We need a four-axis palletizing robot with a carton clamp for packing halls. The buyers run the lines themselves, and their own fitters do the repairs at their own cost. So any motor has to come out without taking the machine apart. We plan 150 a year, with a build cost of about 25,000 euros without the control cabinet. That cabinet exists and gives 380 V and 7.85 kW for the motors; halls have air at 5 to 6 bar.

It picks up a row of cartons weighing up to 100 kg in all: row up to 800 mm long, cartons 290 to 320 mm deep and up to 270 mm high. The lids are only taped, so don't hang weight on them. They arrive on rollers of 50 mm diameter at 96 mm pitch and go onto pallets 144 mm high, stacked to 1,600 mm above the floor. The farthest row is centred 1.7 m from the machine's axis, and the stations lie within 270° around it. I want six rows a minute with a quarter turn between conveyor and pallet. If power or air fails, neither arm nor cartons may come down. Some customers bring their own tools, so the wrist needs the ISO 9409-1-125-6-M10 face. The halls are dry but full of carton dust. There is 3.3 m under the ceiling and 1.5 x 1.5 m of floor, and the whole thing must stay under 1.3 t, as it gets moved by forklift or crane.

We have saws, lathes, milling machines up to a long gantry, laser and plasma cutting, a press brake, welding and paint. Outside we can get castings in any common metal, forgings, extrusions, gears, heat treatment, mouldings, rubber and circuit boards.

## Design

**1. Loads from a row at full stretch**

- I allow 80 kg for the gripper, so the wrist carries 180 kg. I give the arm 1,900 mm of reach for the 1,700 mm asked.
- Tipping moment at the base: 180 x 9.81 x 1.9 = 3.4 kN m, or about 5 kN m with the arms.
- The lift carries about 4 kN. Accelerating upward at 3.75 m/s² makes that 5.5 kN.

**2. Keep gravity off the swinging axes**

- A jointed arm with level axes would hold 180 x 9.81 x 1.7 = 3.0 kN m at its shoulder all day, before its own weight. A portal over conveyor and pallets can't stand on 1.5 x 1.5 m.
- I choose a turning column, a carriage that climbs it, and two arms with upright axes. Only the lift works against weight, and the row stays level without links.

**3. A lift that can't let go**

- A counterweight adds about 400 kg and breaks the 1.3 t limit. A belt that parts drops the carriage, whatever the motor's brake does. I use a rack and pinion.
- The 3 kW motor gives 19.1 x 10 x 0.95 / 0.030 = 6.05 kN at a 20-tooth, module 3 pinion. With 24 teeth it would be 5.0 kN, and every start upward would overload the motor's rated torque.
- Holding takes 4,000 x 0.030 / 10 = 12 N m at the motor; the brake has 22 N m.
- Four size 35 blocks, 334 mm apart in height, take about 4.4 kN m / 0.334 / 2 = 6.6 kN each, and are rated for about 49 kN.
- A needle bearing beside the pinion takes the tooth load off the gearbox. The gearbox plate slides 1 mm either way, and a jack screw sets the mesh, so fitters can take up wear.
- An M24 lock screw enters one of seven holes in the column and holds the carriage while the lift motor is off.

**4. A column that stays straight**

- Strength is easy: 5 kN m on the plain 356 x 254 x 7.94 mm box gives about 5 MPa, and about 8 MPa beside the motor's hatch; even poor fillet welds bear 15 MPa without end. Stiffness matters more. At the top of the lift the column's bending lowers the wrist by a little over 0.5 mm.
- A stock tube can't be stiffened inside. Two folded S235 channels close round three diaphragms and need no pattern, which suits the cost aim.
- The foot is faced first. The welded column is then bolted by it to an angle plate while both rail pads are milled, so the rails follow the turning axis.

**5. Turning the column with cables through its middle**

- A solid reducer would send the cables round the outside. A hollow one lets ten leads rise through a 57 mm sleeve and twist over about a metre.
- The motor therefore stands 110 mm off the axis. It drives through 22:88 teeth and the reducer's 34.6: 9.55 x 4 x 34.6 x 0.8 = 1,057 N m, rated at 1,050, with 3,150 peak.
- A quarter turn in 2 s at full stretch needs about 920 kg m² x 1.57 rad/s² = 1,450 N m. With the empty way back, the effective mean over 10 s is about 760 N m.
- The reducer's main bearings allow 20.6 kN m against the 5 kN m.
- The 130 mm motor, 144 mm wide with its power socket, leaves through a 145 x 430 mm hatch.
- In a runaway, ½ x 920 x 1.57² = 1.1 kJ goes into a steel dog, which bends and takes 1.2 kJ in 30 mm. A motor that still drives adds 3,150 x 0.03 / 0.29 = 0.3 kJ, so the dog must be made to take 1.5 kJ. Its screws come out through holes in the column's foot, so it is renewed in place.

**6. Arms and joints**

- Both arms are cored ductile iron castings with 8 mm walls. A weldment needs its drum, ribs and bosses fitted one by one; at 150 a year a pattern is cheaper. Aluminium would sag about 2.4 times as much in the same section.
- The first arm sees about 15 MPa across its 76 mm cable hole, and up to 3 x 1.38 x 15 = 62 MPa at the hole's edge as the lift starts upward; ductile iron's fatigue limit is about 180 MPa.
- Elbow: 9.55 x 111 x 0.8 = 848 N m, rated 845. Its bearings see about 1.6 kN m at rest and 2.3 as the lift starts upward, 0.16 more with the row turned outward, and allow 2.94.
- Wrist: 5.4 x 81 x 0.8 = 350 N m, rated 345, for about 15 kg m² of gripper and row. Its bearings allow 1.67 kN m; the row, 114 mm off the axis, puts 100 x 13.6 x 0.114 = 0.16 kN m on them.
- Column and elbow share one 2 kW motor type, so one spare serves both. All four motors total 7.85 kW.

**7. Holding cartons by their sides**

- Suction would hang the row on taped lids, so I clamp it. Servo clamps cost more than air; two 63 mm cylinders give 2 x 3,117 mm² x 0.5 MPa = 3.1 kN.
- Lifting needs a friction coefficient of 100 x 13.6 / (2 x 3,110) = 0.22 on the rubber faces.
- Ten fingers at 96 mm pitch slide between the rollers and reach 45 mm under one edge. They are 25.4 mm wide in gaps of 46 mm.
- The jaws open from 257 to 357 mm. The moving one is 890 mm long, and 304 mm is free between finger blades and jaw rails.
- Bistable valves and check valves keep the clamp shut without power or air, as long as no tube or seal leaks.
- The fingers support only one edge of the row, so with valves alone a leak could tip it off them. Each clamp cylinder therefore has a rod lock that springs shut at every grip, before the row is lifted, and opens only by air. It holds 2.0 kN; the row pushes back on each rod with 3,117 mm² x 0.6 MPa = 1.87 kN at rest. If air fails in mid-turn, the row's swing adds up to 100 x 1.57² x 1.8 / 2 = 0.22 kN, 2.09 in all, so a stronger lock must be chosen. A third valve feeds both locks, and vents them when its current fails.
- The locks make each cylinder 70 mm longer, so that it ends 116 mm behind the top plate, and add 2.6 kg in all.

**8. Cables, grease and dust**

- From the column eight of the leads pass through a drag chain to the first arm, and four go on through a conduit over the elbow. Air and signal reach the gripper through a second conduit.
- Bellows cover rails and rack above and below the carriage. A distributor greases the four blocks and the rack.
- Lip seals and O-rings close the three reducers' grease rooms.

**Making, at 150 a year**

- Sand casting: pedestal and turntable in grey iron, both arms in ductile iron; then milled.
- Laser or plasma: column, gussets, covers, deck and fixed jaws; folded or welded where needed.
- Saw: frame tubes, fork pockets and pads.
- Milling: carriage, stops, gearbox plate, fingers, and the gripper's top plate, moving jaw, carriers and gussets.
- Turning: adapters, motor plate, spool, tool flange, sleeve and bosses.
- Hobbing, hardening and grinding: three gears in 16MnCr5.
- Cut sheet: rubber faces. Etched boards: battery and valve electronics.
- Bought: motors, reducers, gearbox, rails, rack, bearings, seals, cylinders, valves, chain, bellows, buffers and screws.

**Assembly and service**

1. Anchor the frame; bolt on pedestal, reducer, turntable and column motor.
2. Fit rails, rack and lower buffer to the column, lower it over the motor and bolt it down.
3. Fit the carriage and turn the lock screw home. Add the lift drive, set the mesh, then park the screw on its spacer.
4. Fit first arm, elbow drive, forearm with wrist drive, and the bench-built gripper.
5. Pull the cables, grease with the vents open, and close the covers.
6. For service, elbow and wrist motors lift off upward after four screws. The lift motor comes off below the arm with the carriage locked.

**Check against the brief**

- 100 kg row: to be tested; drives and bearings suffice by the sums above, but the grip rests on carton friction.
- Carton and row sizes: met, with the figures in 7.
- Reach and stations: met, 1,900 mm to the wrist, which leaves at least 1,780 mm to the row's middle whichever way the gripper is turned, and 330°.
- Pallet and stack: met; carton undersides travel from 126 to 1,826 mm.
- Six rows a minute: to be tested; the moves add up to about 8 s.
- Supply: met for the rated 7.85 kW at 380 V and for air at 5 to 6 bar; the short peaks while accelerating are to be tested with the cabinet.
- Tool face: met, with six M10 on 125 mm, an 80 mm pilot and a 10 mm pin.
- Room: met, about 2,930 mm high, 1,252 x 1,292 mm on the floor.
- Mass: about 1,145 kg by the sum of the pieces, to which the cables add a little. Under 1.3 t; to be weighed.
- Nothing comes down: met for the arm by the brakes; to be tested for the cartons, with a full row and the clamp vented. The rod locks bear the clamp's force at rest, but by the sum in 7 not in mid-turn until stronger ones are fitted; any play in them costs grip, and carton friction is to be tested too.
- Motors out without dismantling: met for column, elbow and wrist, though the column's motor has only 1 mm to spare in its hatch unless it is turned socket first, which leaves 15; missed for a lift motor that dies between two lock holes, as the carriage then needs a hoist first, which a further lock must spare the fitter (see the second weak spot).
- Dust: to be tested.
- Forklift or crane: met, by pockets 165 x 89 mm inside and two hoist rings of 1.1 t each; how level it hangs is to be tested.
- Cost: not costed; all prices have to be summed against the 25,000 euros. Folded column, cast arms, shared motor and air clamp serve it.

Weak spots, of which the last three stay open until what they call for is added, before any robot is released (the model doesn't yet have the carriage's further lock or the switches, nor the stronger dog and rod locks called for in 5 and 7, which must be fitted by then too):

- At 750 mm/s the lift needs 4 kN x 0.75 = 3.0 kW before losses, all its motor is rated for, so full speed must stay brief; the whole stroke takes about 2.5 s.
- The lock holes are 250 mm apart; a carriage that dies between them must first be hoisted to one. That puts a fitter beside some 400 kg on a sling, so the carriage must also get a lock that holds it wherever it stops; its kind and its room have to be worked out.
- The wrist has only software limits. Past them it could tear its conduit, so it needs a limit switch that takes off the torque.
- Past 115° of elbow the gripper must lie along the forearm to miss the chain. Only the controller sees to that, so switches on both joints must guard it too.

design.py (build123d, millimetres) builds the pieces and their assembly, and ends with product, the parts list, where each made piece names the folder of its shop programs. Its other words: bodies: what moves as one, the first standing still; joins: how the copies of a body hold; joints: a tree, each at 0 in the pose drawn; after: joints that move first; stops: copies that meet at the end of a range; couples: gears, screws, belts and cables; cables: drawn only; order: each copy with the way it comes from, and how far; show: about six seconds of the product at work; stands: false if it is held, hung or bolted down; mounted: what a wall, door or bench holds; slings: cloth or cord fast to two bodies; yearly: how many are made in a year; spec: the ratings, loads, sizes and flows of such a product; drives: what moves each axis; tools: tool points with their payload; unit: two parts of one bought reducer or screw; tolerances: datums, sizes and fits that matter, by piece. Part 1 of 5:

FILE: design.py
"""Four-axis column palletizing robot, 100 kg, with its floor frame and a side clamp for cartons."""

import math
from dataclasses import dataclass
from functools import cache

from build123d import *


UP, DOWN, RIGHT, LEFT, BACK, FRONT = (0, 0, 1), (0, 0, -1), (1, 0, 0), (-1, 0, 0), (0, 1, 0), (0, -1, 0)
CUT = Mode.SUBTRACT
DRAFT = 1.5
LEAN = math.tan(math.radians(DRAFT))
FIT = 0.03  # play of a pilot, taken off the shaft
LEAD = 0.8  # lead-in chamfer
BREAK, ROUGH_BREAK = 0.3, 0.5  # edges that a hand meets are broken so much, the more on plasma-cut plate and castings; they are drawn square
PRESS, WELD_GAP = 0.015, 0.7  # a side
WELD_ROOM = 10  # what is screwed on keeps so far from the root of the column's fillets, whose leg is 6
PITCH = {3: 0.5, 4: 0.7, 5: 0.8, 6: 1, 8: 1.25, 10: 1.5, 12: 1.75, 16: 2, 20: 2.5, 24: 3}
CORE = {3: 2.5, 4: 3.3, 5: 4.2, 6: 5, 8: 6.8, 10: 8.5, 12: 10.2, 16: 14, 20: 17.5, 24: 21}
CLEAR = {3: 3.4, 4: 4.5, 5: 5.5, 6: 6.6, 8: 9, 10: 11, 12: 13.5, 16: 17.5, 20: 22}
HEAD = {3: 5.5, 4: 7, 5: 8.5, 6: 10, 8: 13, 10: 16, 12: 18, 16: 24, 20: 30, 24: 36}
KEY = {3: 2.5, 4: 3, 5: 4, 6: 5, 8: 6, 10: 8, 12: 10, 16: 14, 20: 17, 24: 19}
COUNTERBORE = {5: 10, 6: 11, 8: 15, 10: 18, 12: 20}
THIN, SHEET, PLATE, STRONG, HEAVY, STOUT, THICK = 1.9, 3.04, 4.76, 6.35, 9.53, 12.7, 19.05  # stock sheet and plate
FACED = 17  # thick plate, once it is faced
DOWEL, GAUGE = (12, 32), 6  # the large dowels, and the pin that sets a zero

HEIGHT = 2924.5
FRAME_TURN = -36
ELBOW_X, FOREARM = -1170, 730
ELBOW_TURN, TOOL_TURN = 90, -22.5
A1_RANGE, A3_RANGE, A4_RANGE = 165, 140, 180
A3_FOLDED, A4_WINDOW = 115, 5  # past this angle of the elbow, the gripper's long side stays within so many degrees of the forearm's line
LIFT_DOWN, LIFT_UP = 1190, 510  # the working stroke, which the controller keeps to
LIFT_TRIP, LIFT_OVERRUN = 5, 10  # beyond it, the limit switch trips and the buffers touch
PAYLOAD = 100


@dataclass(frozen=True)
class Reducer:
    """An RV cycloidal reducer. Its flange lies on z = 0, and its output faces up (1) or down (-1)."""
    d: float
    flange: float
    spigot: float
    lower: float
    upper: float
    circle: float
    screw: int
    output: float
    out_circle: float
    out_screw: int
    out_count: int
    bore: float
    race: float
    side: int
    ratio: float

    @property
    def top(self):
        return self.flange + self.upper

    @property
    def face(self):
        return self.top + 10 if self.side > 0 else -self.lower - 10


RV320 = Reducer(440, 35, 380, 20, 40, 410, 12, 300, 250, 12, 12, 138, 22, 1, 34.6)
RV110 = Reducer(244, 20, 208, 34, 12, 226, 8, 178, 150, 10, 12, 44, 12, -1, 111)
RV40 = Reducer(190, 18, 160, 32, 12, 175, 8, 135, 104, 12, 6, 44, 12, -1, 81)
PILOT_DEEP, RING_CORD, RING_GROOVE = 5, 3, 2.3
SEALED_DEEP = PILOT_DEEP + RING_GROOVE  # a pilot's bore, with an O-ring on its floor
VENT_R, VENT_THREAD = 69.5, 12

# Servo motors, 130 mm frame
MOTOR, MOTOR_FLANGE, MOTOR_PILOT, MOTOR_CIRCLE, MOTOR_CAP = 130, 14, 110, 145, 38
SHAFT, SHAFT_L, SHAFT_KEY, SHAFT_SHOULDER = 22, 57, 6, PILOT_DEEP + 2
SHAFT_SEAL, SEALED_MOTORS = (25, 40, 7), ("A1", "Elbow", "Wrist")  # DIN 3760 lip seal in the nose of each motor that shuts a grease room
SWING_MOTOR, LIFT_MOTOR, WRIST_MOTOR = 158, 196, 135
SOCKET_D, PLUG_AXIS, PLUG_L = 23, 24, 52

# Floor frame
FRAME, TUBE_W, TUBE_H, TUBE_R = 1100, 101.6, 76.2, 9.5
LUG_X, LUG_TOP, ANCHOR_OUT = 432, 20, 40
DECK_W, DECK_D, DECK_WINDOW, DECK_WINDOW_R, DECK_HOLE = 1020, 1000, (660, 720), 120, 432
DECK_TOP = TUBE_H + FACED

# Pedestal
FOOT, FOOT_H, FOOT_R, FOOT_EDGE, RELIEF_W, RELIEF_H = 810, 28, 30, 3, 420, 8
DRUM_D, DRUM_H, DRUM_WALL, SEAT_D, SEAT_H = 620, 180, 12, 456, 200
PEDESTAL_ROOF, PEDESTAL_FLOOR, SLEEVE_BOSS = 158, 171, 96
INDEX_CIRCLE, INDEX_COUNT = 512, 36
PANEL_Y, PANEL_Z, PANEL_W, PANEL_H, PANEL_WINDOW = 322, 101, 288, 130, (246, 104)
SOCKET_X, SOCKET_CUT, SOCKET_HOLES, SOCKET_LEVER = (96, 22), (35, 82), (32, 103), (57, 124)  # bulkhead housings of size 16B
AIR_X, EARTH_Y, FOOT_EARTH, LUG_REACH, LUG_H = -30, -33, (52, 364), 11, 12
BATTERY_X, BATTERY_WINDOW, BATTERY_COVER, BATTERY_SCREWS = -88, (64, 84), (76, 110), (56, 96)
SLEEVE_D, SLEEVE_BORE, SLEEVE_COLLAR, SLEEVE_L, SLEEVE_INSERT = 65, 57.15, 69, 226, 25
POCKET_W, POCKET_H, POCKET_L, POCKET_X, POCKET_Y = 177.8, 101.6, 171, 429, 308
POCKET_FOOT, POCKET_REACH = 15.88, 155
STOP_IN, STOP_OUT, STOP_NOSE, STOP_H, STOP_ARC, NOSE_W = 236, 272, 306, 70, 30, 44
STOP_PAD, STOP_PAD_AT, STOP_KEY_X = (25, 25), (293, 40), 285
A1_Z = DECK_TOP + SEAT_H

# Turntable and A1 gearing
TABLE_Z = A1_Z + RV320.face
TABLE_D, NECK_D, NECK_H, TABLE_H, NECK_WALL = 620, 520, 70, 107, 12
TABLE_FLOOR, TABLE_BORE, GEAR_ROOM, GEAR_WALL, GEAR_ROOM_H = 22, 142, 356, 400, 72
A1_MODULE, CENTRE_TEETH, A1_TEETH, CENTRE_W, A1_PINION_W = 2, 88, 22, 22, 32
CENTRE_Z, CENTRE_BORE, CENTRE_CIRCLE, MOTOR_PLATE = 39, 90, 112, 20
STEADY, SLEEVE_SEAL, PINION_PASS = (80, 100, 10), (80, 8), 56  # bearing 6816, seal 65x80x8
A1_OFFSET = A1_MODULE * (CENTRE_TEETH + A1_TEETH) / 2
DOG_X, DOG_T, DOG_HEAD, DOG_WAIST, DOG_TIP, DOG_H, DOG_BOLT_Y, DOG_ACCESS = 290, 24, (140, 32), 46, 30, 155, 56, 20
ZERO_BLOCK, ZERO_PIN_Y = (24, NOSE_W, 48), 15

# Column
COLUMN_FRONT, COLUMN_D, COLUMN_W, COLUMN_WALL, COLUMN_R = -164, 356, 254, 7.94, 16
COLUMN_BACK, COLUMN_X = COLUMN_FRONT + COLUMN_D, COLUMN_FRONT + COLUMN_D / 2
FOOT_Z = TABLE_Z + TABLE_H
COLUMN_Z = FOOT_Z + FACED
COLUMN_L = HEIGHT - PLATE - COLUMN_Z
FOOT_CIRCLE, FOOT_ANGLES, FOOT_WINDOW = 530, (0, 30, 51, 79, 118, 137), (324, 224)
GUSSET_H, GUSSET_FOOT, GUSSET_TOP, GUSSET_TOE, GUSSET_X, GUSSET_Y = 535, 98, 28, 80, 120, 97
DIAPHRAGM_Z, DIAPHRAGM_WINDOW = (1250, 2050, HEIGHT - PLATE - STRONG), (270, 176)
SERVICE_Z, SERVICE_WINDOW, SERVICE_COVER = 758, (145, 430), (155, 474)  # the A1 motor comes out here; the cover lies between the gussets' welds
A1_VENT, CLAMP_BAR = (130, 90), (62, 184, 14)
EYE_X, EYE_Z, EYE_BOSS, EYE_THREAD = -66, 2454, (50, 22), 16
CABLE_WINDOW, CABLE_WINDOW_Z = (44, 112), 1862
DUCT_LEFT, DUCT_RIGHT, DUCT_HEAD, DUCT_DEEP, DUCT_TOP, DUCT_SLOPE = -97, 2, -157, 128, 1930, (1738, 1824)
DUCT_FLANGE, DUCT_SCREW_X, DUCT_SCREW_Z = 34, 24, (976, 1413)
WALL_SCREW_X, WALL_SCREW_Z, WALL_FLANGE_Z = -107, (620, 1040), (560, 1080)

# Lift, on the column's face: x across toward the duct, y up, z out
PAD_H, PAD_STOCK, PAD_W, WIDE_PAD_W, PAD_SHOULDER = 13, 15.875, 44.45, 88.9, 2.5
RAIL_X, RAIL_Z, RAIL_L, RAIL_PITCH = 88, 570, 2280, 80
LIFT_MODULE, LIFT_TEETH, LIFT_X, LIFT_Z, LIFT_RATIO = 3, 20, 6, 1955, 10
RACK, RACK_TEETH, RACK_HOLE = 29, 216, 9
RACK_L = RACK_TEETH * math.pi * LIFT_MODULE
RACK_BACK = LIFT_X - LIFT_MODULE * LIFT_TEETH / 2 - (RACK - LIFT_MODULE)
RACK_Z = LIFT_Z - 138 * math.pi * LIFT_MODULE
WIDE_PAD_X = -RAIL_X - PAD_W / 2 + WIDE_PAD_W / 2
CARRIAGE_Z, CARRIAGE_H, CARRIAGE_W, CARRIAGE_T, BLOCK_Y = 2065, 450, 274, 22, 167
GEARBOX, GEARBOX_L, GEARBOX_CIRCLE, OUT_SHAFT, OUT_KEY = 115, 96, 130, 32, 10
GEARBOX_PLATE, LIFT_PASS = (184, 164, 16), 84
MESH_RANGE, SLOT_PLAY = 1, 0.1  # the lift's drive slides so far each way, toward the rack and from it, in a slot with this play
ADJUSTER, ADJUSTER_X, ADJUSTER_PITCH, JACK_Z, JACK_L = (16, 48, 20), 112, 30, 11, 35
CARRIAGE_WINDOW, CARRIAGE_WINDOW_Y = (150, 100), 63
PINION_W, PINION_L, PINION_HUB, PINION_OFF = 28, 58, 52, 15
NEEDLE, NEEDLE_OFF, HOUSING_FLANGE = (PINION_HUB, 68, 22), 45, 10  # bearing RNA4909, on the pinion's hub
BLOCK_PIN, BLOCK_PIN_Y = (8, 16), 142
LOCK_AT, LOCK_SCREW, LOCK_SPACER, LOCK_NOTCH, LOCK_HOLE, LOCK_PITCH = (30, -196), (24, 100), (38.1, 25.4, 25), 44, 27, 250
BUFFER_BAR, BUFFER_L, BUFFER_X = (63.5, 31.75), 104, 20
LOW_BUFFER, TOP_BUFFER, BUFFER_BASE = (100, 100, 12, 35), (63, 30, 10, 17), 8  # diameter, height, and the stud's thread and length
LOW_BUFFER_AT, BUFFER_POST = (-220, -14), 76.2  # on the column's foot, between the rails
STRIKER, STRIKER_BOLTS, STRIKER_ROOM = (100, 96), 72, 4
BELLOWS_D, BELLOWS_W, PLEAT, FOLDS, BELLOWS_END, BELLOWS_RIM = 136, 288, 28, 40, 6, 24
SWITCH_Y, SWITCH_OFF, SWITCH_NOSE, SWITCH_GAP, LIMIT_FLAG, FLAG_PITCH = 18, PAD_H / 2, 10, 2, (PAD_H - 1, 90), 44
CHAIN_Y, CHAIN_W, CHAIN_H, CHAIN_PITCH, CHAIN_WALL, CHAIN_END = -198, 98, 38, 43, 6, 44
CHAIN_LEAST_R, CHAIN_R = 125, 145  # the links' stops, and the loop as it hangs
CHAIN_FIXED, CHAIN_FIXED_Z, CHAIN_MOVING, CHAIN_MOVING_Z = -97, 1760, -359, 2076
CHAIN_LINKS = 36
CHAIN_BEND_Z = (CHAIN_FIXED_Z + CHAIN_MOVING_Z - 2 * CHAIN_END + math.pi * CHAIN_R - CHAIN_LINKS * CHAIN_PITCH) / 2
HOOD_LEFT, HOOD_W, HOOD_TOP, HOOD_OUT, HOOD_SHORT = CHAIN_MOVING - CHAIN_H / 2 - SHEET, 66, 2160, -253, 2112


@dataclass(frozen=True)
class Guide:
    """A profile rail and its block."""
    w: float
    h: float
    screw: int
    sunk: float
    block_w: float
    block_l: float
    height: float
    holes: tuple
    thread: float


SIZE35, SIZE20 = Guide(34, 29, 8, 12, 70, 112, 48, (50, 50), 12), Guide(20, 17.5, 5, 8.5, 44, 77, 30, (32, 36), 6)  # HGL35CA and HGH20CA
CARRIAGE_OFF = PAD_H + SIZE35.height
CARRIAGE_FRONT = COLUMN_FRONT - CARRIAGE_OFF - CARRIAGE_T

# First arm: origin on its root face, z = 0 halfway up the box
ARM_Z, ARM_L = 2128, CARRIAGE_FRONT - ELBOW_X
ARM_W, ARM_H, ARM_WALL, ARM_R = 210, 124, 8, 8
ROOT_W, ROOT_T, ROOT_TOP, ROOT_BOTTOM = 270, 20, 160, -103
RIB_Y, RIB_T, RIB_FLAT, RIB_END, KEEL_END, SIDE_RIB_Z, SIDE_RIB_END = 45, 14, -195, -490, -585, (-35, 45), -385
ELBOW_D, ELBOW_BOTTOM, ELBOW_TIP, ELBOW_RAMP = 280, -72, 15, (5, 90)
ELBOW_BLEND = ((75, 10), (150, 0))  # the box widens into the drum: from the elbow, and so much a side
ELBOW_RECESS, ELBOW_SEAT, ELBOW_ADAPTER = 252, -38, (248, 60)
ARM_FITTING_X, ARM_BOSS, ARM_GROMMET_X, LIFT_GROMMET_X, FITTING_BOSS, FITTING_BORE = -537, 68, -672, -400, 100, 44
TOP_GROMMET, SMALL_GROMMET = 76, 50
ARM_SPARE_X, ARM_SPARE_Z, TOP_SPARE = -469, (7, -36), (-743, -50)
HOOD_X, HOOD_Z = HOOD_LEFT + HOOD_W / 2, ARM_Z + 5
HOOD_PAD, HOOD_FLANGE, HOOD_WINDOW = ARM_W / 2 + 2, (116, 62), (56, 46)
ELBOW_STOP, STOP_LUG, STOP_LUG_TOP, LUG_RIB = A3_RANGE + 1, (226, 40), 14, (12, -70)  # where the pads touch; the forearm's lug, and the rib under it
ELBOW_PAD, ELBOW_PAD_SCREWS, WEDGE_BACK, WEDGE_WALL = (80, 32, 50), 44, 240, 10
ELBOW_GAUGE_Z, WRIST_GAUGE_Z = (-58, -12), 14  # in the arm and the forearm; over the tool face

# Forearm: origin on the elbow's output face, x toward the wrist
FORE_Z = ARM_Z + ELBOW_SEAT + RV110.face
HUB_D, HUB_BOTTOM, HUB_POCKET, HUB_FLOOR = 246, -125, 216, 24
HUB_RELIEF, HUB_RELIEF_X = 180, 25  # thins the hub's rim under the box, between the cover's screws, so that it freezes with the floor
WRIST_D, WRIST_TOP, WRIST_BOTTOM, WRIST_RECESS = 248, -103, -263, 224
WRIST_SEAT, WRIST_LEDGE, WRIST_ADAPTER = -192, 28, (220, 84)
FORE_ROWS = ((40, 104, -118, -16), (210, 104, -118, -34), (300, 103, -138, -44), (660, 98, -214, -117))  # x, half width, bottom, top
FORE_FITTINGS = ((280, -32), (535, -78))
FORE_BOSS_T, FORE_BOSS_CORE = 10, 86  # their bosses are cored from inside, so that they freeze with the wall
FORE_GROMMET, FORE_SIDE = (370, -106), 104
FITTING_PLATE, FITTING_CIRCLE, FITTING_H, ELBOW_CONDUIT, WRIST_CONDUIT = (94, 12), 76, 52, 50, 42.5

# Tool flange to ISO 9409-1-125-6-M10, and spool
ISO_D, ISO_CIRCLE, ISO_PILOT, ISO_PILOT_DEEP, ISO_PIN, ISO_T = 160, 125, 80, 8, 10, 30
SPOOL_D, SPOOL_H, SPOOL_BORE, SPOOL_WEB, SPOOL_FLANGE, SPOOL_RIM, SPOOL_CIRCLE = 180, 132, 160, 40, 234, 13, 210
TOOL_Z = FORE_Z + WRIST_SEAT + RV40.face - ISO_T - SPOOL_H

# Gripper: origin on the top plate, y toward the moving jaw
TOP_W, TOP_D, TOP_T = 910, 550, STOUT
SKIRT_H, SKIRT_FLAT, SKIRT_SCREWS = 82, 150, (-262, -30, 195)
JAW_W, JAW_T, JAW_GAP, JAW_BOTTOM, JAW_FLANGE = 302, STOUT, 2, -330, 72
JAW_HOLE, JAW_COLUMNS, JAW_ROWS, JAW_FIRST = 54, 101, 72, -69
FACING, LINER_TOP, LINER_SCREW_Z, FACING_SCREW_IN, CLAMP_STROKE = 3, -72, (-105, -316), 14, 100
MOVING_Y, MOVING_W, MOVING_TOP, MOVING_BOTTOM, FACING_TOP = 101, 890, -32, -308, -88
JAW_BACK = MOVING_Y + STOUT
CARRIER_X, CARRIER_Y, CARRIER_W, CARRIER_TAIL, JAW_GUSSET, JAW_GUSSET_X = 322, 193, 246, (60, 78), (75, 118), 111
JAW_RAIL_Y, JAW_RAIL_L, JAW_RAIL_PITCH, JAW_BLOCK_Y = 12, 260, 60, 40
CARRIER_Z = -TOP_T - SIZE20.height - STOUT
CYLINDER_X, CYLINDER_Z, CYLINDER, CYLINDER_L, CYLINDER_BOLTS, ROD_OUT = 145, -67, 76, 219, 56.5, 8  # ISO 21287, bore 63
ROD_LOCK = 70  # the front of the cylinder's length, which holds the rod lock
FLOATING = (41, 50)
CYLINDER_Y = JAW_BACK + FLOATING[1] + ROD_OUT
MOUNT_W, MOUNT_LEG, MOUNT_T, MOUNT_BORE, MOUNT_BOLTS, MOUNT_BOLT_Y = 90, 101.6, 15.875, 46, (56, 60), 44  # sharp-cornered angle
FINGER, FINGER_WALL, FINGER_R, FINGER_PITCH, FINGERS, FINGER_STROKE = 25.4, 2, 3, 96, 10, 50
FINGER_Y, FINGER_BOTTOM, HEEL_Y, BLADE, BLADE_TIP = 103, -340, 166, 6, (30, 1.5)
PUSHER_X, PUSHER_Z, PUSHER, PUSHER_OUT, FINGER_ARM_W = 200, -245, (112, 48, 88), 154, 100
SLOT, SLOT_AT, TOOL_FITTING, TOP_BORE, SPOOL_PIN = (46, 220), (218, 85), (-236, -6), 170, (8, 20)
LINE_CLAMP, CLAMP_BODY, CLAMP_SCREWS = (46, 12, 5), (30, 13), 38  # its foot; its body, wide and high
FEED_BORES, TUBE_BORES = {"air": (6.5, 10), "signal": (-6.5, 8)}, [(7 * (1.5 - k), 6) for k in range(4)]  # right of a clamp's middle, and diameter
FEED_Y, TUBE_Y, FEED_CLAMP_Y, FEED_CLAMP_X, TUBE_CLAMP_X = 126, 131.5, (32, 80), (-185, -85), (66, 180)  # both lanes lie behind the open jaw
LINE_Z = -TOP_T - CLAMP_BODY[1] / 2
BOX, BOX_X, BOX_Y, BOX_FLANGE = (160, 112, 84), -44, 196, 22
BOX_HOLE, BOX_HOLE_X, VALVE, VALVE_X, TOOL_BOARD_X = (28, 80), BOX_X + 5, (48, 84, 62), BOX_X + 46, BOX_X - 43
BOARD, BOARD_T, BOARD_HOLES, SPACER = (60, 80), 1.6, (50, 70), 10
CELL_X, HOLDER_HOLE = (0, 19), (6, 23.24)  # two Keystone 2460 holders for AA cells
BATTERY_PLUG, TOOL_PLUGS = (-24, 0), {"cabinet": (-2, -27), "valves": (20, 0), "switches": (0, 32)}


# ---------------------------------------------------------------- sketches and features
def polar(r, angle):
    return r * math.cos(math.radians(angle)), r * math.sin(math.radians(angle))


def circle(d, count, z=0, first=0, at=(0, 0)):
    return [(at[0] + x, at[1] + y, z) for x, y in (polar(d / 2, first + 360 * k / count) for k in range(count))]


def corners(w, h, z=0, at=(0, 0)):
    return [(at[0] + i * w / 2, at[1] + j * h / 2, z) for i, j in ((-1, -1), (1, -1), (1, 1), (-1, 1))]


def level(z):
    return Plane.XY.offset(z)


def side(y):
    """Sketch x, z; it is extruded toward -y."""
    return Plane.XZ.offset(-y)


def across(x):
    """Sketch y, z; it is extruded toward +x."""
    return Plane.YZ.offset(x)


def outline(points, plane=Plane.XY):
    """A closed sketch through (x, y), or (x, y, corner radius)."""
    if sum(a[0] * b[1] - a[1] * b[0] for a, b in zip(points, [*points[1:], points[0]])) < 0:
        points = points[::-1]
    with BuildSketch(plane) as sketch:
        Polygon(*[p[:2] for p in points], align=None)
        for x, y, r in (p for p in points if len(p) > 2 and p[2]):
            fillet(sketch.vertices().sort_by_distance((x, y, 0))[0], r)
    return sketch.sketch


def oblong(w, h, r=0, at=(0, 0), plane=Plane.XY):
    return outline([(x, y, r) for x, y, _ in corners(w, h, at=at)], plane)


def round_(d, at=(0, 0), plane=Plane.XY):
    with BuildSketch(plane) as sketch:
        with Locations(at):
            Circle(d / 2)
    return sketch.sketch


def dowel_slot(d, first, second, plane=Plane.XY):
    """For the second dowel of a pair. It points at the first, so the holes' spacing needn't be exact."""
    with BuildSketch(plane) as sketch:
        with Locations(second[:2]):
            SlotOverall(d + 2, d + FIT, math.degrees(math.atan2(first[1] - second[1], first[0] - second[0])))
    return sketch.sketch


def hexagon(flats, plane=Plane.XY):
    return outline([polar(flats / math.sqrt(3), 60 * k) for k in range(6)], plane)


def folded(points, t, r, plane):
    """The section of a sheet whose right face follows the points, with square bends of inner radius r."""
    ways = [(Vector(b) - Vector(a)).normalized() for a, b in zip(points, points[1:])]
    right, left = [], []
    for k, p in enumerate(points):
        a, b = ways[max(k - 1, 0)], ways[min(k, len(ways) - 1)]
        turn = round(a.cross(b).Z)
        step = Vector(0, 0, t).cross(a + b if turn else a)
        right.append((*p, {1: r + t, -1: r, 0: 0}[turn]))
        left.append((p[0] + step.X, p[1] + step.Y, {1: r, -1: r + t, 0: 0}[turn]))
    return outline(right + left[::-1], plane)


def turned(points, at=(0, 0), mode=Mode.ADD):
    """Revolves a half section of (radius, z) about an upright axis."""
    revolve(outline(points, Plane((*at, 0), x_dir=RIGHT, z_dir=FRONT)), Axis((*at, 0), UP), mode=mode)


def ring(outer, inner, z0, z1):
    return [(inner / 2, z0), (outer / 2, z0), (outer / 2, z1), (inner / 2, z1)]


def bore(d, mouth, floor):
    """Half section of a bore with its lead-in."""
    lead = math.copysign(LEAD, floor - mouth)
    return [(0, mouth), (d / 2 + LEAD, mouth), (d / 2, mouth + lead), (d / 2, floor), (0, floor)]


def gear_teeth(module, teeth, plane=Plane.XY):
    """Involute teeth of 20 degrees with a backlash of a twentieth of the module; one is centred on +x."""
    pitch, alpha = module * teeth / 2, math.radians(20)
    base, tip, root = pitch * math.cos(alpha), pitch + module, pitch - 1.25 * module
    involute = lambda a: math.tan(a) - a
    half = lambda r: math.degrees((math.pi / 4 - 0.025) * module / pitch + involute(alpha) - involute(math.acos(min(base / r, 1))))
    radii = [max(base, root) + (tip - max(base, root)) * k / 4 for k in range(5)]
    with BuildSketch(plane) as sketch:
        with BuildLine():
            for angle in (360 * k / teeth for k in range(teeth)):
                for hand in (-1, 1):
                    Spline(*[polar(r, angle + hand * half(r)) for r in radii])
                    if base > root:
                        Line(polar(root, angle + hand * half(base)), polar(base, angle + hand * half(base)))
                ThreePointArc(polar(tip, angle - half(tip)), polar(tip, angle), polar(tip, angle + half(tip)))
                ThreePointArc(polar(root, angle + half(root)), polar(root, angle + 180 / teeth), polar(root, angle + 360 / teeth - half(root)))
        make_face()
    return sketch.sketch


def keyway(shaft, key):
    """How far a DIN 6885 hub keyway reaches from the axis."""
    return shaft / 2 + {6: 2.8, 10: 3.3}[key]


@dataclass
class Holes:
    """Like holes: their mouths, the way they are drilled, diameter and depth, and what is done to them."""
    at: list
    way: tuple
    d: float
    depth: float
    through: bool = True
    tap: int = 0
    thread: float = 0
    counter: tuple = ()
    sink: float = 0
    ream: bool = False

    def places(self, out=0):
        """Where the screws' heads bear."""
        down = (self.counter[1] if self.counter else 0) - out
        return [Location(Plane(Vector(p) + Vector(self.way) * down, z_dir=-Vector(self.way))) for p in self.at]

    def section(self):
        r = (self.tap or self.d) / 2
        if self.counter:
            mouth = [(self.counter[0] / 2, 1), (self.counter[0] / 2, -self.counter[1]), (r, -self.counter[1])]
        elif self.sink:
            mouth = [(self.sink / 2, 1), (self.sink / 2, 0), (r, r - self.sink / 2)]
        else:
            mouth = [(r, 1)]
        if self.through:
            return [(0, 1), *mouth, (r, -self.depth - 1), (0, -self.depth - 1)]
        step = [(r, -self.thread), (self.d / 2, -self.thread)] if self.tap else []
        return [(0, 1), *mouth, *step, (self.d / 2, -self.depth), (0, -self.depth - 0.3 * self.d)]


def clear(m, at, way, depth, counter=0, sink=False):
    return Holes(at, way, CLEAR[m], depth, counter=(COUNTERBORE[m], counter) if counter else (), sink=2.24 * m * sink)


def tapped(m, at, way, thread, through=False):
    return Holes(at, way, CORE[m], thread if through else thread + 2.5 * PITCH[m], through, m, thread)


def reamed(d, at, way, depth, through=False):
    return Holes(at, way, d, depth, through, sink=d + 1, ream=True)


def vents(at, depth):
    """Plugged holes at the top of a grease room, where air and old grease leave."""
    return Holes(at, DOWN, CORE[8], depth + 1, False, 8, VENT_THREAD)


def drill(*sets):
    for holes in sets:
        with BuildPart(mode=Mode.PRIVATE) as tool:
            turned(holes.section())
        with Locations(*[Plane(p, z_dir=-Vector(holes.way)) for p in holes.at]):
            add(tool.part, mode=CUT)


def at_z(points, z):
    return [(p[0], p[1], z) for p in points]


def moved(place, points):
    return [tuple((place * Pos(p)).position) for p in points]


def motor_bolts(z, at=(0, 0)):
    return circle(MOTOR_CIRCLE, 4, z, 45, at)


def case_bolts(unit, z):
    return circle(unit.circle, 16, z, 11.25)


def output_bolts(unit, z):
    return circle(unit.out_circle, unit.out_count, z, 180 / unit.out_count)


def fitting_bolts(x, y, z):
    return circle(FITTING_CIRCLE, 4, z, 45, (x, y))


# ---------------------------------------------------------------- floor frame
def tube_section(w, h, wall, r, plane):
    with BuildSketch(plane) as sketch:
        RectangleRounded(w, h, r)
        RectangleRounded(w - 2 * wall, h - 2 * wall, r - wall, mode=CUT)
    return sketch.sketch


BEAM_ANCHORS = clear(16, [(s * (FRAME / 2 + ANCHOR_OUT), 0, PLATE - TUBE_H / 2) for s in (-1, 1)], DOWN, PLATE)
LUG_ANCHOR = clear(16, [(LUG_TOP + ANCHOR_OUT, 0, PLATE - TUBE_H / 2)], DOWN, PLATE)
TUBE_VENT = Holes([(0, 0, -TUBE_H / 2)], UP, 6, PLATE)
CROSS_L = FRAME - 2 * TUBE_W


def make_frame_beam():
    """Its ends are cut back at 45 degrees, which bares the anchors."""
    with BuildPart() as part:
        extrude(tube_section(TUBE_W, TUBE_H, PLATE, TUBE_R, Plane.YZ), FRAME, both=True)
        slope = [(FRAME / 2 + TUBE_H * 1.5, -TUBE_H), (FRAME / 2 - TUBE_H / 2, TUBE_H)]
        extrude(outline(slope + [(-x, z) for x, z in slope[::-1]], Plane.XZ), TUBE_W, both=True, mode=Mode.INTERSECT)
        drill(BEAM_ANCHORS)
    return part.part


def make_cross_tube():
    with BuildPart() as part:
        extrude(tube_section(TUBE_W, TUBE_H, PLATE, TUBE_R, Plane.YZ), CROSS_L / 2, both=True)
        drill(TUBE_VENT)
    return part.part


def make_anchor_lug():
    with BuildPart() as part:
        extrude(tube_section(TUBE_W, TUBE_H, PLATE, TUBE_R, Plane.YZ), LUG_TOP + 2 * TUBE_H)
        slope = [(LUG_TOP + TUBE_H * 1.5, -TUBE_H), (LUG_TOP - TUBE_H / 2, TUBE_H), (LUG_TOP + 3 * TUBE_H, TUBE_H), (LUG_TOP + 3 * TUBE_H, -TUBE_H)]
        extrude(outline(slope, Plane.XZ), TUBE_W, both=True, mode=CUT)
        drill(LUG_ANCHOR)
    return part.part


PEDESTAL_BOLTS, PEDESTAL_DOWELS = corners(756, 140), corners(700, 350)[::2]
DECK_HOLES = [tapped(16, at_z(PEDESTAL_BOLTS, FACED) + circle(2 * DECK_HOLE, 4, FACED), DOWN, FACED, True), reamed(DOWEL[0], at_z(PEDESTAL_DOWELS, FACED), DOWN, FACED, True)]


def make_deck():
    with BuildPart() as part:
        extrude(oblong(DECK_W, DECK_D, 10), FACED)
        extrude(oblong(*DECK_WINDOW, DECK_WINDOW_R), FACED, mode=CUT)
        drill(*DECK_HOLES)
    return part.part


# ---------------------------------------------------------------- pedestal
POCKET_PLACES = [Pos(i * (POCKET_X - POCKET_W / 2), j * POCKET_Y, FOOT_H) * Rot(0, 0, 90 - 90 * i) for i in (-1, 1) for j in (-1, 1)]
POCKET_BOLTS = [(x, s * y, 0) for x, y in ((-30, 56), (-98, 34)) for s in (-1, 1)]
POCKET_HOLES = clear(12, at_z(POCKET_BOLTS, POCKET_FOOT), DOWN, POCKET_FOOT)
PANEL = Location(Plane((0, PANEL_Y, PANEL_Z), x_dir=LEFT, z_dir=BACK))
PANEL_BOLTS = corners(PANEL_W - 20, PANEL_H - 50)
GREASE_INLET, GREASE_WELL = (*polar(DRUM_D / 2 - 80 * LEAN, -90), 80), (0, -120, PEDESTAL_ROOF)
PEDESTAL_HOLES = {
    "foot": clear(16, at_z(PEDESTAL_BOLTS, FOOT_H), DOWN, FOOT_H),
    "dowel": reamed(DOWEL[0], at_z(PEDESTAL_DOWELS[:1], FOOT_H), DOWN, FOOT_H, True),
    "stop": reamed(DOWEL[0], [(0, -STOP_KEY_X, DRUM_H)], DOWN, 16),
    "pockets": tapped(12, [p for place in POCKET_PLACES for p in moved(place, POCKET_BOLTS)], DOWN, FOOT_H, True),
    "index": tapped(10, circle(INDEX_CIRCLE, INDEX_COUNT, DRUM_H), DOWN, DRUM_H - PEDESTAL_ROOF, True),
    "reducer": tapped(12, case_bolts(RV320, SEAT_H), DOWN, 24),
    "panel": tapped(6, moved(PANEL, PANEL_BOLTS), FRONT, 14),
    "grease": tapped(10, [GREASE_INLET], BACK, DRUM_WALL + 1, True),
    "well": tapped(10, [GREASE_WELL], UP, PEDESTAL_FLOOR - PEDESTAL_ROOF, True),
    "earth": tapped(6, [(*FOOT_EARTH, FOOT_H)], DOWN, 13),
}
A1_BORE_FLOOR = SEAT_H - RV320.lower - 2


@cache
def pedestal_skin():
    """The casting's outside, with its hollow and ribs."""
    r, inner = DRUM_D / 2, DRUM_D / 2 - DRUM_WALL
    with BuildPart() as part:
        extrude(oblong(FOOT, FOOT, FOOT_R), FOOT_H, taper=DRAFT)
        fillet(part.edges().group_by(Axis.Z)[-1], FOOT_EDGE)
        turned([(0, 0), (r + 12, 0), (r + 12, FOOT_H), (r - FOOT_H * LEAN, FOOT_H, 8), (r - DRUM_H * LEAN, DRUM_H, 5), (SEAT_D / 2, DRUM_H),
                (SEAT_D / 2 - (SEAT_H - DRUM_H) * LEAN, SEAT_H), (0, SEAT_H)])
        pad, high = PANEL_W / 2 + 6, PANEL_Z + PANEL_H / 2 + 4
        extrude(outline([(-pad, 2), (pad, 2), (pad - high * LEAN, high, 6), (high * LEAN - pad, high, 6)], side(PANEL_Y)), 70)
        turned([(0, 0), (inner, 0), (inner - PEDESTAL_ROOF * LEAN, PEDESTAL_ROOF, 10), (0, PEDESTAL_ROOF)], mode=CUT)
        for angle in (15, 45, 135, 165, 195, 225, 315, 345):  # ribs
            rib = Plane((*polar(150, angle), 0), x_dir=(*polar(1, angle + 90), 0), z_dir=(*polar(1, angle), 0))
            extrude(outline([(-4.5, 110, 3), (4.5, 110, 3), (6, PEDESTAL_ROOF + 2), (-6, PEDESTAL_ROOF + 2)], rib), 150)
        extrude(outline([(-RELIEF_W / 2 - 4, 0), (RELIEF_W / 2 + 4, 0), (RELIEF_W / 2, RELIEF_H, 4), (-RELIEF_W / 2, RELIEF_H, 4)], Plane.XZ), FOOT, both=True, mode=CUT)
    return part.part


def make_pedestal():
    with BuildPart() as part:
        add(pedestal_skin())
        turned(bore(RV320.spigot, SEAT_H, A1_BORE_FLOOR), mode=CUT)
        turned([(*p, 3 * (p[1] < A1_BORE_FLOOR)) for p in ring(RV320.spigot - 20, SLEEVE_BOSS, PEDESTAL_FLOOR, A1_BORE_FLOOR)], mode=CUT)
        turned(bore(SLEEVE_D, A1_BORE_FLOOR, PEDESTAL_ROOF - 1), mode=CUT)
        extrude(oblong(*PANEL_WINDOW, 10, (0, PANEL_Z), side(PANEL_Y)), 60, mode=CUT)
        extrude(dowel_slot(DOWEL[0], *PEDESTAL_DOWELS), FOOT_H, mode=CUT)
        drill(*PEDESTAL_HOLES.values())
    return part.part


def make_fork_pocket():
    with BuildPart() as part:
        extrude(tube_section(POCKET_W, POCKET_H, STRONG, 2 * STRONG, Plane.XZ), POCKET_L / 2, both=True)
    return part.part


def make_pocket_foot():
    half = [(POCKET_W - 30, POCKET_L / 2 + 6, 8), (-90, POCKET_L / 2 + 6, 30), (-POCKET_REACH, 24, 15)]
    with BuildPart() as part:
        extrude(outline(half + [(x, -y, r) for x, y, r in half[::-1]]), POCKET_FOOT)
        drill(POCKET_HOLES)
    return part.part


def make_pocket_gusset():
    with BuildPart() as part:
        extrude(outline([(0, 14), (14, 0), (POCKET_REACH - 10, 0), (POCKET_REACH - 10, 12), (18, POCKET_H - 14), (0, POCKET_H - 14)]), HEAVY)
    return part.part


STOP_HOLES = [clear(10, [(*polar(INDEX_CIRCLE / 2, a), STOP_H) for a in (-20, -10, 10, 20)], DOWN, STOP_H, counter=18),
              *[tapped(6, [(STOP_PAD_AT[0], s * NOSE_W / 2, STOP_PAD_AT[1])], (0, -s, 0), 13) for s in (-1, 1)]]
STOP_KEY = reamed(DOWEL[0], [(STOP_KEY_X, 0, 0)], UP, 20)


def stop_outline():
    with BuildSketch() as sketch:
        add(outline([(0, 0), polar(400, -STOP_ARC), polar(400, STOP_ARC)]))
        Circle(STOP_OUT, mode=Mode.INTERSECT)
        add(oblong(60, NOSE_W, 2, (STOP_NOSE - 30, 0)))
        Circle(STOP_IN, mode=CUT)
        fillet([v for v in sketch.vertices() if abs(math.hypot(v.X, v.Y) - STOP_OUT) < 0.01 and abs(v.Y) < NOSE_W], 8.5)
    return sketch.sketch


def make_stop_block():
    with BuildPart() as part:
        extrude(stop_outline(), STOP_H, dir=UP)
        drill(*STOP_HOLES, STOP_KEY)
    return part.part


SOCKET_BOLTS = [p for x in SOCKET_X for p in corners(*SOCKET_HOLES, PLATE, (x, 0))]
PANEL_HOLES = {
    "fixing": clear(6, at_z(PANEL_BOLTS, PLATE), DOWN, PLATE),
    "sockets": tapped(4, SOCKET_BOLTS, DOWN, PLATE, True),
    "air": clear(16, [(AIR_X, 0, PLATE)], DOWN, PLATE),
    "earth": clear(6, [(AIR_X, EARTH_Y, 0)], UP, PLATE),
    "cover": tapped(4, corners(*BATTERY_SCREWS, PLATE, (BATTERY_X, 0)), DOWN, PLATE, True),
}


def make_connector_plate():
    with BuildPart() as part:
        extrude(oblong(PANEL_W, PANEL_H, 8), PLATE)
        for x in SOCKET_X:
            extrude(oblong(*SOCKET_CUT, 3, (x, 0)), PLATE, mode=CUT)
        extrude(oblong(*BATTERY_WINDOW, 3, (BATTERY_X, 0)), PLATE, mode=CUT)
        drill(*PANEL_HOLES.values())
    return part.part


BATTERY_COVER_HOLES = [clear(4, corners(*BATTERY_SCREWS, PLATE), DOWN, PLATE), tapped(3, corners(*BOARD_HOLES, PLATE), DOWN, PLATE, True)]


def make_battery_cover():
    """Comes off with the battery board on its back, while the sockets stay plugged in."""
    with BuildPart() as part:
        extrude(oblong(*BATTERY_COVER, 6), PLATE)
        drill(*BATTERY_COVER_HOLES)
    return part.part


def make_tool_board():
    with BuildPart() as part:
        extrude(oblong(*BOARD, 3), BOARD_T)
        drill(Holes(corners(*BOARD_HOLES, BOARD_T), DOWN, 3.2, BOARD_T))
    return part.part


def make_battery_board():
    """The tool board's outline, with the holes of the two cell holders."""
    with BuildPart() as part:
        add(make_tool_board())
        drill(Holes([(x + s * HOLDER_HOLE[0], s * HOLDER_HOLE[1], BOARD_T) for x in CELL_X for s in (-1, 1)], DOWN, 2.64, BOARD_T))
    return part.part


SLEEVE_SEAT = A1_BORE_FLOOR - PEDESTAL_ROOF
SLEEVE_PROFILE = [(SLEEVE_BORE / 2 + 1, 0), (SLEEVE_D / 2 - 0.5, 0), (SLEEVE_D / 2 + 0.03, 2), (SLEEVE_D / 2 + 0.03, SLEEVE_SEAT), (SLEEVE_COLLAR / 2, SLEEVE_SEAT),
                  (SLEEVE_COLLAR / 2, SLEEVE_SEAT + 5), (SLEEVE_D / 2, SLEEVE_SEAT + 7), (SLEEVE_D / 2, SLEEVE_L - 3), (SLEEVE_D / 2 - 1, SLEEVE_L),
                  (SLEEVE_BORE / 2 + 1, SLEEVE_L), (SLEEVE_BORE / 2, SLEEVE_L - 1), (SLEEVE_BORE / 2, 1)]


def make_cable_sleeve():
    with BuildPart() as part:
        turned(SLEEVE_PROFILE)
    return part.part


# ---------------------------------------------------------------- turntable and A1 gearing
FOOT_BOLTS = [(*polar(FOOT_CIRCLE / 2, a), 0) for a in sorted({s * a for a in FOOT_ANGLES for s in (-1, 1)})]
FOOT_DOWELS = [(*polar(FOOT_CIRCLE / 2 + 15, a), 0) for a in (160, 40)]  # clear of the gussets' welds
PLATE_BOLTS = circle((GEAR_ROOM + GEAR_WALL) / 2, 8, 0, 22.5)
LID_LEDGE = GEAR_ROOM_H - SEALED_DEEP
DOG_BOLTS, ZERO_PINS = [(DOG_X, s * DOG_BOLT_Y, 0) for s in (-1, 1)], [(0, s * ZERO_PIN_Y, 0) for s in (-1, 1)]
RIM_BOLTS = [*DOG_BOLTS, (-DOG_X, 0, 0)]  # of the dog and the zero block
TABLE_HOLES = {
    "reducer": clear(12, output_bolts(RV320, TABLE_FLOOR), DOWN, TABLE_FLOOR),
    "plate": tapped(8, at_z(PLATE_BOLTS, GEAR_ROOM_H), DOWN, 19),
    "foot": tapped(16, at_z(FOOT_BOLTS, TABLE_H), DOWN, 27),
    "dowels": reamed(DOWEL[0], at_z(FOOT_DOWELS, TABLE_H), DOWN, 19),
    "dog": clear(12, at_z(RIM_BOLTS, TABLE_H), DOWN, TABLE_H - NECK_H, counter=17),
    "dog key": reamed(DOWEL[0], [(DOG_X, 0, NECK_H)], UP, 19),
    "zero": reamed(GAUGE, moved(Pos(-DOG_X, 0, NECK_H), ZERO_PINS), UP, 11),
}


@cache
def turntable_skin():
    """The casting as a wheel: floor, gear room, ribs, neck and flange."""
    neck, inner = NECK_D / 2, NECK_D / 2 - NECK_WALL
    with BuildPart() as part:
        turned([(0, -PILOT_DEEP), (neck - NECK_H * LEAN, -PILOT_DEEP, 5), (neck, NECK_H, 6), (TABLE_D / 2, NECK_H), (TABLE_D / 2 - (TABLE_H - NECK_H) * LEAN, TABLE_H),
                (inner, TABLE_H), (inner - (TABLE_H - 10) * LEAN, 10, 8), (GEAR_WALL / 2 + GEAR_ROOM_H * LEAN, 10, 8), (GEAR_WALL / 2, GEAR_ROOM_H),
                (GEAR_ROOM / 2, GEAR_ROOM_H), (GEAR_ROOM / 2, LID_LEDGE), (GEAR_ROOM / 2 - 4, LID_LEDGE), (GEAR_ROOM / 2 - 6, TABLE_FLOOR - 2, 8),
                (RV320.output / 2 - 4, TABLE_FLOOR - 2), (RV320.output / 2 - 6, TABLE_FLOOR), (0, TABLE_FLOOR)])
        for angle in range(0, 360, 45):  # ribs
            rib = Plane((*polar(GEAR_WALL / 2 - 8, angle), 0), x_dir=(*polar(1, angle + 90), 0), z_dir=(*polar(1, angle), 0))
            extrude(outline([(-7, 5), (7, 5), (5.5, GEAR_ROOM_H - 8, 4), (-5.5, GEAR_ROOM_H - 8, 4)], rib), inner + 4 - (GEAR_WALL / 2 - 8))
    return part.part


def make_turntable():
    with BuildPart() as part:
        add(turntable_skin())
        turned(bore(RV320.output, -PILOT_DEEP, 0), mode=CUT)
        turned(bore(GEAR_ROOM, GEAR_ROOM_H, LID_LEDGE), mode=CUT)
        extrude(round_(TABLE_BORE), TABLE_FLOOR, mode=CUT)
        drill(*TABLE_HOLES.values())
    return part.part


DOG_HALF = [(DOG_HEAD[0] / 2, 0), (DOG_HEAD[0] / 2, -DOG_HEAD[1], 3), (DOG_WAIST / 2, -DOG_HEAD[1], 10), (DOG_TIP / 2, -DOG_H + 40, 30), (DOG_TIP / 2, -DOG_H, 3)]
DOG_HOLES = [tapped(12, [(y, 0, DOG_T / 2) for _, y, _ in DOG_BOLTS], FRONT, 23), reamed(DOWEL[0], [(0, 0, DOG_T / 2)], FRONT, 17)]
ZERO_HOLES = [tapped(12, [(0, 0, 0)], DOWN, 23), reamed(GAUGE + FIT, ZERO_PINS, DOWN, 12)]


def make_stop_dog():
    """In a runaway its waist yields at about 35 kN, before screws or reducer do, and takes 1200 J in 30 mm.
    It is then renewed in place: its screws come out through the column's foot, and it drops off its dowel with 4 mm to spare over the pedestal."""
    with BuildPart() as part:
        extrude(outline(DOG_HALF + [(-p[0], *p[1:]) for p in DOG_HALF[::-1]]), DOG_T)
        drill(*DOG_HOLES)
    return part.part


def make_zero_block():
    """As wide as the stop's nose: A1 is at zero when a straight edge lies on the flanks of both, above the buffer."""
    with BuildPart() as part:
        extrude(oblong(*ZERO_BLOCK[:2], 2), -ZERO_BLOCK[2])
        drill(*ZERO_HOLES)
    return part.part


MOTOR_PLATE_HOLES = {
    "fixing": clear(8, at_z(PLATE_BOLTS, MOTOR_PLATE), DOWN, MOTOR_PLATE),
    "motor": tapped(8, motor_bolts(MOTOR_PLATE, (A1_OFFSET, 0)), DOWN, 14),
    "vent": vents([(A1_VENT[0], s * A1_VENT[1], MOTOR_PLATE) for s in (-1, 1)], MOTOR_PLATE + PILOT_DEEP),
}
STEADY_TOP = STEADY[2] - PILOT_DEEP
STEADY_ROOF = STEADY_TOP + 0.5  # the bearing is pressed on its shaft, and floats in the plate
SEAL_Z = MOTOR_PLATE - SLEEVE_SEAL[1]
LID_PILOT, STEADY_SEAT = GEAR_ROOM / 2 - 2 * FIT, (STEADY[1] + FIT) / 2
MOTOR_PLATE_PROFILE = [(STEADY_SEAT + LEAD, -PILOT_DEEP), (LID_PILOT - LEAD, -PILOT_DEEP), (LID_PILOT, LEAD - PILOT_DEEP), (LID_PILOT, 0),
                       (GEAR_WALL / 2, 0), (GEAR_WALL / 2, MOTOR_PLATE - LEAD), (GEAR_WALL / 2 - LEAD, MOTOR_PLATE), (SLEEVE_SEAL[0] / 2 + LEAD, MOTOR_PLATE),
                       (SLEEVE_SEAL[0] / 2, MOTOR_PLATE - LEAD), (SLEEVE_SEAL[0] / 2, SEAL_Z), (SLEEVE_D / 2 + 3, SEAL_Z), (SLEEVE_D / 2 + 3, STEADY_TOP + 2),
                       (STEADY[1] / 2 - 3, STEADY_TOP + 2), (STEADY[1] / 2 - 3, STEADY_ROOF), (STEADY_SEAT, STEADY_ROOF), (STEADY_SEAT, LEAD - PILOT_DEEP)]

def make_motor_plate():
    """Shuts the A1 gear room, and carries the motor, the centre gear's bearing and the sleeve's seal."""
    with BuildPart() as part:
        turned(MOTOR_PLATE_PROFILE)
        turned(bore(MOTOR_PILOT, MOTOR_PLATE, MOTOR_PLATE - SEALED_DEEP), (A1_OFFSET, 0), CUT)
        extrude(round_(PINION_PASS, (A1_OFFSET, 0)), MOTOR_PLATE, both=True, mode=CUT)
        drill(*MOTOR_PLATE_HOLES.values())
    return part.part


CENTRE_HOLES = clear(6, circle(CENTRE_CIRCLE, 8, CENTRE_W), DOWN, CENTRE_W, counter=7)
A1_PINION_L = SHAFT_L - SHAFT_SHOULDER + 1
A1_PINION_HUB = 34


def make_centre_gear():
    with BuildPart() as part:
        extrude(gear_teeth(A1_MODULE, CENTRE_TEETH), CENTRE_W, dir=UP)
        turned(bore(CENTRE_BORE, 0, CENTRE_W), mode=CUT)
        drill(CENTRE_HOLES)
    return part.part


def keyed_pinion(module, teeth, width, hub, length, shaft, key):
    with BuildPart() as part:
        extrude(gear_teeth(module, teeth), width, dir=UP)
        extrude(round_(hub), length)
        turned(bore(shaft, length, 0), mode=CUT)
        extrude(oblong(keyway(shaft, key), key, at=(keyway(shaft, key) / 2, 0)), length, mode=CUT)
    return part.part


def make_a1_pinion():
    return keyed_pinion(A1_MODULE, A1_TEETH, A1_PINION_W, A1_PINION_HUB, A1_PINION_L, SHAFT, SHAFT_KEY)


def make_lift_pinion():
    return keyed_pinion(LIFT_MODULE, LIFT_TEETH, PINION_W, PINION_HUB, PINION_L, OUT_SHAFT, OUT_KEY)


# ---------------------------------------------------------------- column
EAR_AT = [(COLUMN_FRONT - 68, s * (BELLOWS_W / 2 + 14), 0) for s in (-1, 1)]
COLUMN_FOOT_HOLES = {
    "fixing": clear(16, at_z(FOOT_BOLTS, FACED), DOWN, FACED),
    "dowel": reamed(DOWEL[0], FOOT_DOWELS[:1], UP, FACED, True),
    "bellows": tapped(6, at_z(EAR_AT, FACED), DOWN, FACED, True),
    "buffer": tapped(LOW_BUFFER[2], [(*LOW_BUFFER_AT, FACED)], DOWN, FACED, True),
    "access": Holes(at_z(RIM_BOLTS, FACED), DOWN, DOG_ACCESS, FACED),  # the screws of dog and zero block go in and out here
}


def make_column_foot():
    """Faced before it is welded on. Its underside is the datum from which the rail seats are milled, so they run along the A1 axis."""
    with BuildPart() as part:
        extrude(round_(TABLE_D - 2), FACED)
        extrude(oblong(*FOOT_WINDOW, 14, (COLUMN_X + 4, 0)), FACED, mode=CUT)
        extrude(dowel_slot(DOWEL[0], *FOOT_DOWELS), FACED, mode=CUT)
        drill(*COLUMN_FOOT_HOLES.values())
    return part.part


SERVICE_BOLTS = corners(SERVICE_COVER[0] - 44, SERVICE_COVER[1] - 24)
SERVICE = Location(Plane((COLUMN_BACK, 0, SERVICE_Z), x_dir=BACK, z_dir=RIGHT))
ANCHOR_H, ANCHOR_LEG = 60, 56
ANCHOR_X, ANCHOR_Z = CHAIN_FIXED + CHAIN_H / 2, CHAIN_FIXED_Z - ANCHOR_H / 2
ANCHOR_BOLTS = [(ANCHOR_X + ANCHOR_LEG - 16, -COLUMN_W / 2, ANCHOR_Z + s * 17) for s in (-1, 1)]
DUCT_BOLTS = [(DUCT_SCREW_X, -COLUMN_W / 2, z) for z in DUCT_SCREW_Z]
WALL_BOLTS = [(WALL_SCREW_X, -COLUMN_W / 2, z) for z in WALL_SCREW_Z]
IN_COLUMN = Pos(0, 0, -COLUMN_Z)
LOCK_HOLES = Holes([(COLUMN_FRONT, -LOCK_AT[0], CARRIAGE_Z + LOCK_AT[1] + k * LOCK_PITCH - COLUMN_Z) for k in range(-4, 3)], RIGHT, LOCK_HOLE, COLUMN_WALL)


def half_holes(hand):
    """Drilled holes in the half of the column that lies toward y = hand."""
    holes = [tapped(6, moved(IN_COLUMN * SERVICE, [p for p in SERVICE_BOLTS if p[0] * hand > 0]), LEFT, COLUMN_WALL, True)]
    return holes + [tapped(m, moved(IN_COLUMN, bolts), BACK, COLUMN_WALL, True) for m, bolts in ((8, DUCT_BOLTS), (6, ANCHOR_BOLTS + WALL_BOLTS)) if hand < 0]


def pad_holes(hand):
    """Behind the pads. The holes of the rail and rack screws are drilled and tapped through pad and wall in one go, on the welded column."""
    rail = [(hand * RAIL_X, RAIL_Z + y) for y in RAIL_BOLT_Y]
    rack = [(-RACK_BACK - RACK_HOLE, RACK_Z + y) for y in RACK_BOLT_Y if hand > 0]
    return tapped(8, moved(IN_COLUMN, [(COLUMN_FRONT, y, z) for y, z in rail + rack]), RIGHT, COLUMN_WALL, True)


def column_half(hand):
    """A folded channel; two are welded toe to toe."""
    path = [(COLUMN_FRONT, 0), (COLUMN_FRONT, hand * COLUMN_W / 2), (COLUMN_BACK, hand * COLUMN_W / 2), (COLUMN_BACK, 0)]
    with BuildPart() as part:
        extrude(folded(path[::-hand], COLUMN_WALL, COLUMN_R, Plane.XY), COLUMN_L)
        extrude(oblong(*SERVICE_WINDOW, 20, (0, SERVICE_Z - COLUMN_Z), across(COLUMN_BACK)), -COLUMN_WALL, mode=CUT)
        if hand < 0:
            extrude(oblong(*CABLE_WINDOW, 14, (CHAIN_FIXED, CABLE_WINDOW_Z - COLUMN_Z), side(-COLUMN_W / 2)), -COLUMN_WALL, mode=CUT)
            drill(LOCK_HOLES)
        drill(*half_holes(hand), pad_holes(hand))
    return part.part


def make_column_near_half():
    return column_half(-1)


def make_column_far_half():
    return column_half(1)


CAP_BOLTS = corners(COLUMN_D - 56, 120)
DIAPHRAGM_HOLES = tapped(6, at_z(CAP_BOLTS, STRONG), DOWN, STRONG, True)


def make_diaphragm():
    with BuildPart() as part:
        extrude(oblong(COLUMN_D - 2 * COLUMN_WALL - 2 * WELD_GAP, COLUMN_W - 2 * COLUMN_WALL, COLUMN_R + 4), STRONG)
        extrude(oblong(*DIAPHRAGM_WINDOW, 20), STRONG, mode=CUT)
        drill(DIAPHRAGM_HOLES)
    return part.part


BELLOWS_BACK = COLUMN_FRONT - 2
BELLOWS_FRONT = BELLOWS_BACK - BELLOWS_D
BELLOWS_BOLTS = [(BELLOWS_FRONT + 13, s * (BELLOWS_W / 2 - 13), 0) for s in (-1, 1)]
CAP_HOLES = [clear(6, moved(Pos(COLUMN_X, 0, PLATE), CAP_BOLTS) + at_z(BELLOWS_BOLTS, PLATE), DOWN, PLATE)]


def make_column_cap():
    half = [(BELLOWS_FRONT, BELLOWS_W / 2, 4), (BELLOWS_BACK, BELLOWS_W / 2, 4), (BELLOWS_BACK, COLUMN_W / 2, 4), (COLUMN_BACK, COLUMN_W / 2, COLUMN_R + COLUMN_WALL)]
    with BuildPart() as part:
        extrude(outline(half + [(x, -y, r) for x, y, r in half[::-1]]), PLATE)
        drill(*CAP_HOLES)
    return part.part


def make_column_gusset():
    with BuildPart() as part:
        extrude(outline([(0, 15), (15, 0), (GUSSET_FOOT, 0), (GUSSET_FOOT, GUSSET_TOE), (GUSSET_TOP, GUSSET_H), (0, GUSSET_H)]), THICK)
    return part.part


RAIL_BOLT_Y = [20 + RAIL_PITCH * k for k in range(int(RAIL_L / RAIL_PITCH) + 1)]
RACK_BOLT_Y = [RACK_L * (k + 0.5) / 16 for k in range(16)]
FLAG_Y = [CARRIAGE_Z + SWITCH_Y + s * (travel + LIFT_TRIP + LIMIT_FLAG[1] / 2) - RAIL_Z for s, travel in ((-1, LIFT_DOWN), (1, LIFT_UP))]
FLAG_HOLES = clear(4, [(0, s * FLAG_PITCH / 2, PLATE) for s in (-1, 1)], DOWN, PLATE, sink=True)
PAD_THREAD = PAD_H + COLUMN_WALL
RAIL_PAD_HOLES = [tapped(8, [(0, y, PAD_H) for y in RAIL_BOLT_Y], DOWN, PAD_THREAD, True),
                  tapped(4, [(PAD_W / 2, y + p[1], SWITCH_OFF) for y in FLAG_Y for p in FLAG_HOLES.at], LEFT, 10)]
WIDE_PAD_HOLES = [tapped(8, [(-RAIL_X - WIDE_PAD_X, y, PAD_H) for y in RAIL_BOLT_Y], DOWN, PAD_THREAD, True),
                  tapped(8, [(RACK_BACK + RACK_HOLE - WIDE_PAD_X, RACK_Z - RAIL_Z + y, PAD_H) for y in RACK_BOLT_Y], DOWN, PAD_THREAD, True)]
SHOULDER_X = (-RAIL_X + SIZE35.w / 2 - WIDE_PAD_X, RACK_BACK - WIDE_PAD_X)


def make_rail_pad():
    """Stitch-welded to the column, with no bead where the limit flags lie."""
    with BuildPart() as part:
        extrude(oblong(PAD_W, RAIL_L, at=(0, RAIL_L / 2)), PAD_H)
        drill(*RAIL_PAD_HOLES)
    return part.part


def make_rack_pad():
    """The master rail and the rack lie against the two sides of its shoulder."""
    with BuildPart() as part:
        extrude(oblong(WIDE_PAD_W, RAIL_L, at=(0, RAIL_L / 2)), PAD_H)
        extrude(oblong(SHOULDER_X[1] - SHOULDER_X[0], RAIL_L, at=(sum(SHOULDER_X) / 2, RAIL_L / 2)), PAD_H + PAD_SHOULDER)
        drill(*WIDE_PAD_HOLES)
    return part.part


def make_limit_flag():
    """Its near end trips the limit switch, which it holds tripped all through the buffer's stroke."""
    with BuildPart() as part:
        extrude(oblong(*LIMIT_FLAG, 1), PLATE)
        drill(FLAG_HOLES)
    return part.part


END_REACH = LIFT_OVERRUN + CARRIAGE_H / 2 + SHEET + BUFFER_BASE
BUFFER_BAR_Z = CARRIAGE_Z + LIFT_UP + END_REACH + TOP_BUFFER[1] + BUFFER_BAR[1] / 2
POST_L = CARRIAGE_Z - LIFT_DOWN - END_REACH - STOUT - LOW_BUFFER[1] - COLUMN_Z
POST_HOLE = clear(LOW_BUFFER[2], [(0, 0, POST_L)], DOWN, POST_L)


def make_buffer_bar():
    """The carriage's top buffer lands on it."""
    with BuildPart() as part:
        extrude(oblong(*BUFFER_BAR), BUFFER_L)
    return part.part


def make_buffer_post():
    """Carries the lower buffer on the column's foot, above the weld. Loaded and at full speed, the lift brings 200 J of motion, rotor included,
    and 200 J of weight over the 50 mm in which the buffer stops it, with under 20 kN; the bellows is then just shut."""
    with BuildPart() as part:
        extrude(round_(BUFFER_POST), POST_L)
        drill(POST_HOLE)
    return part.part
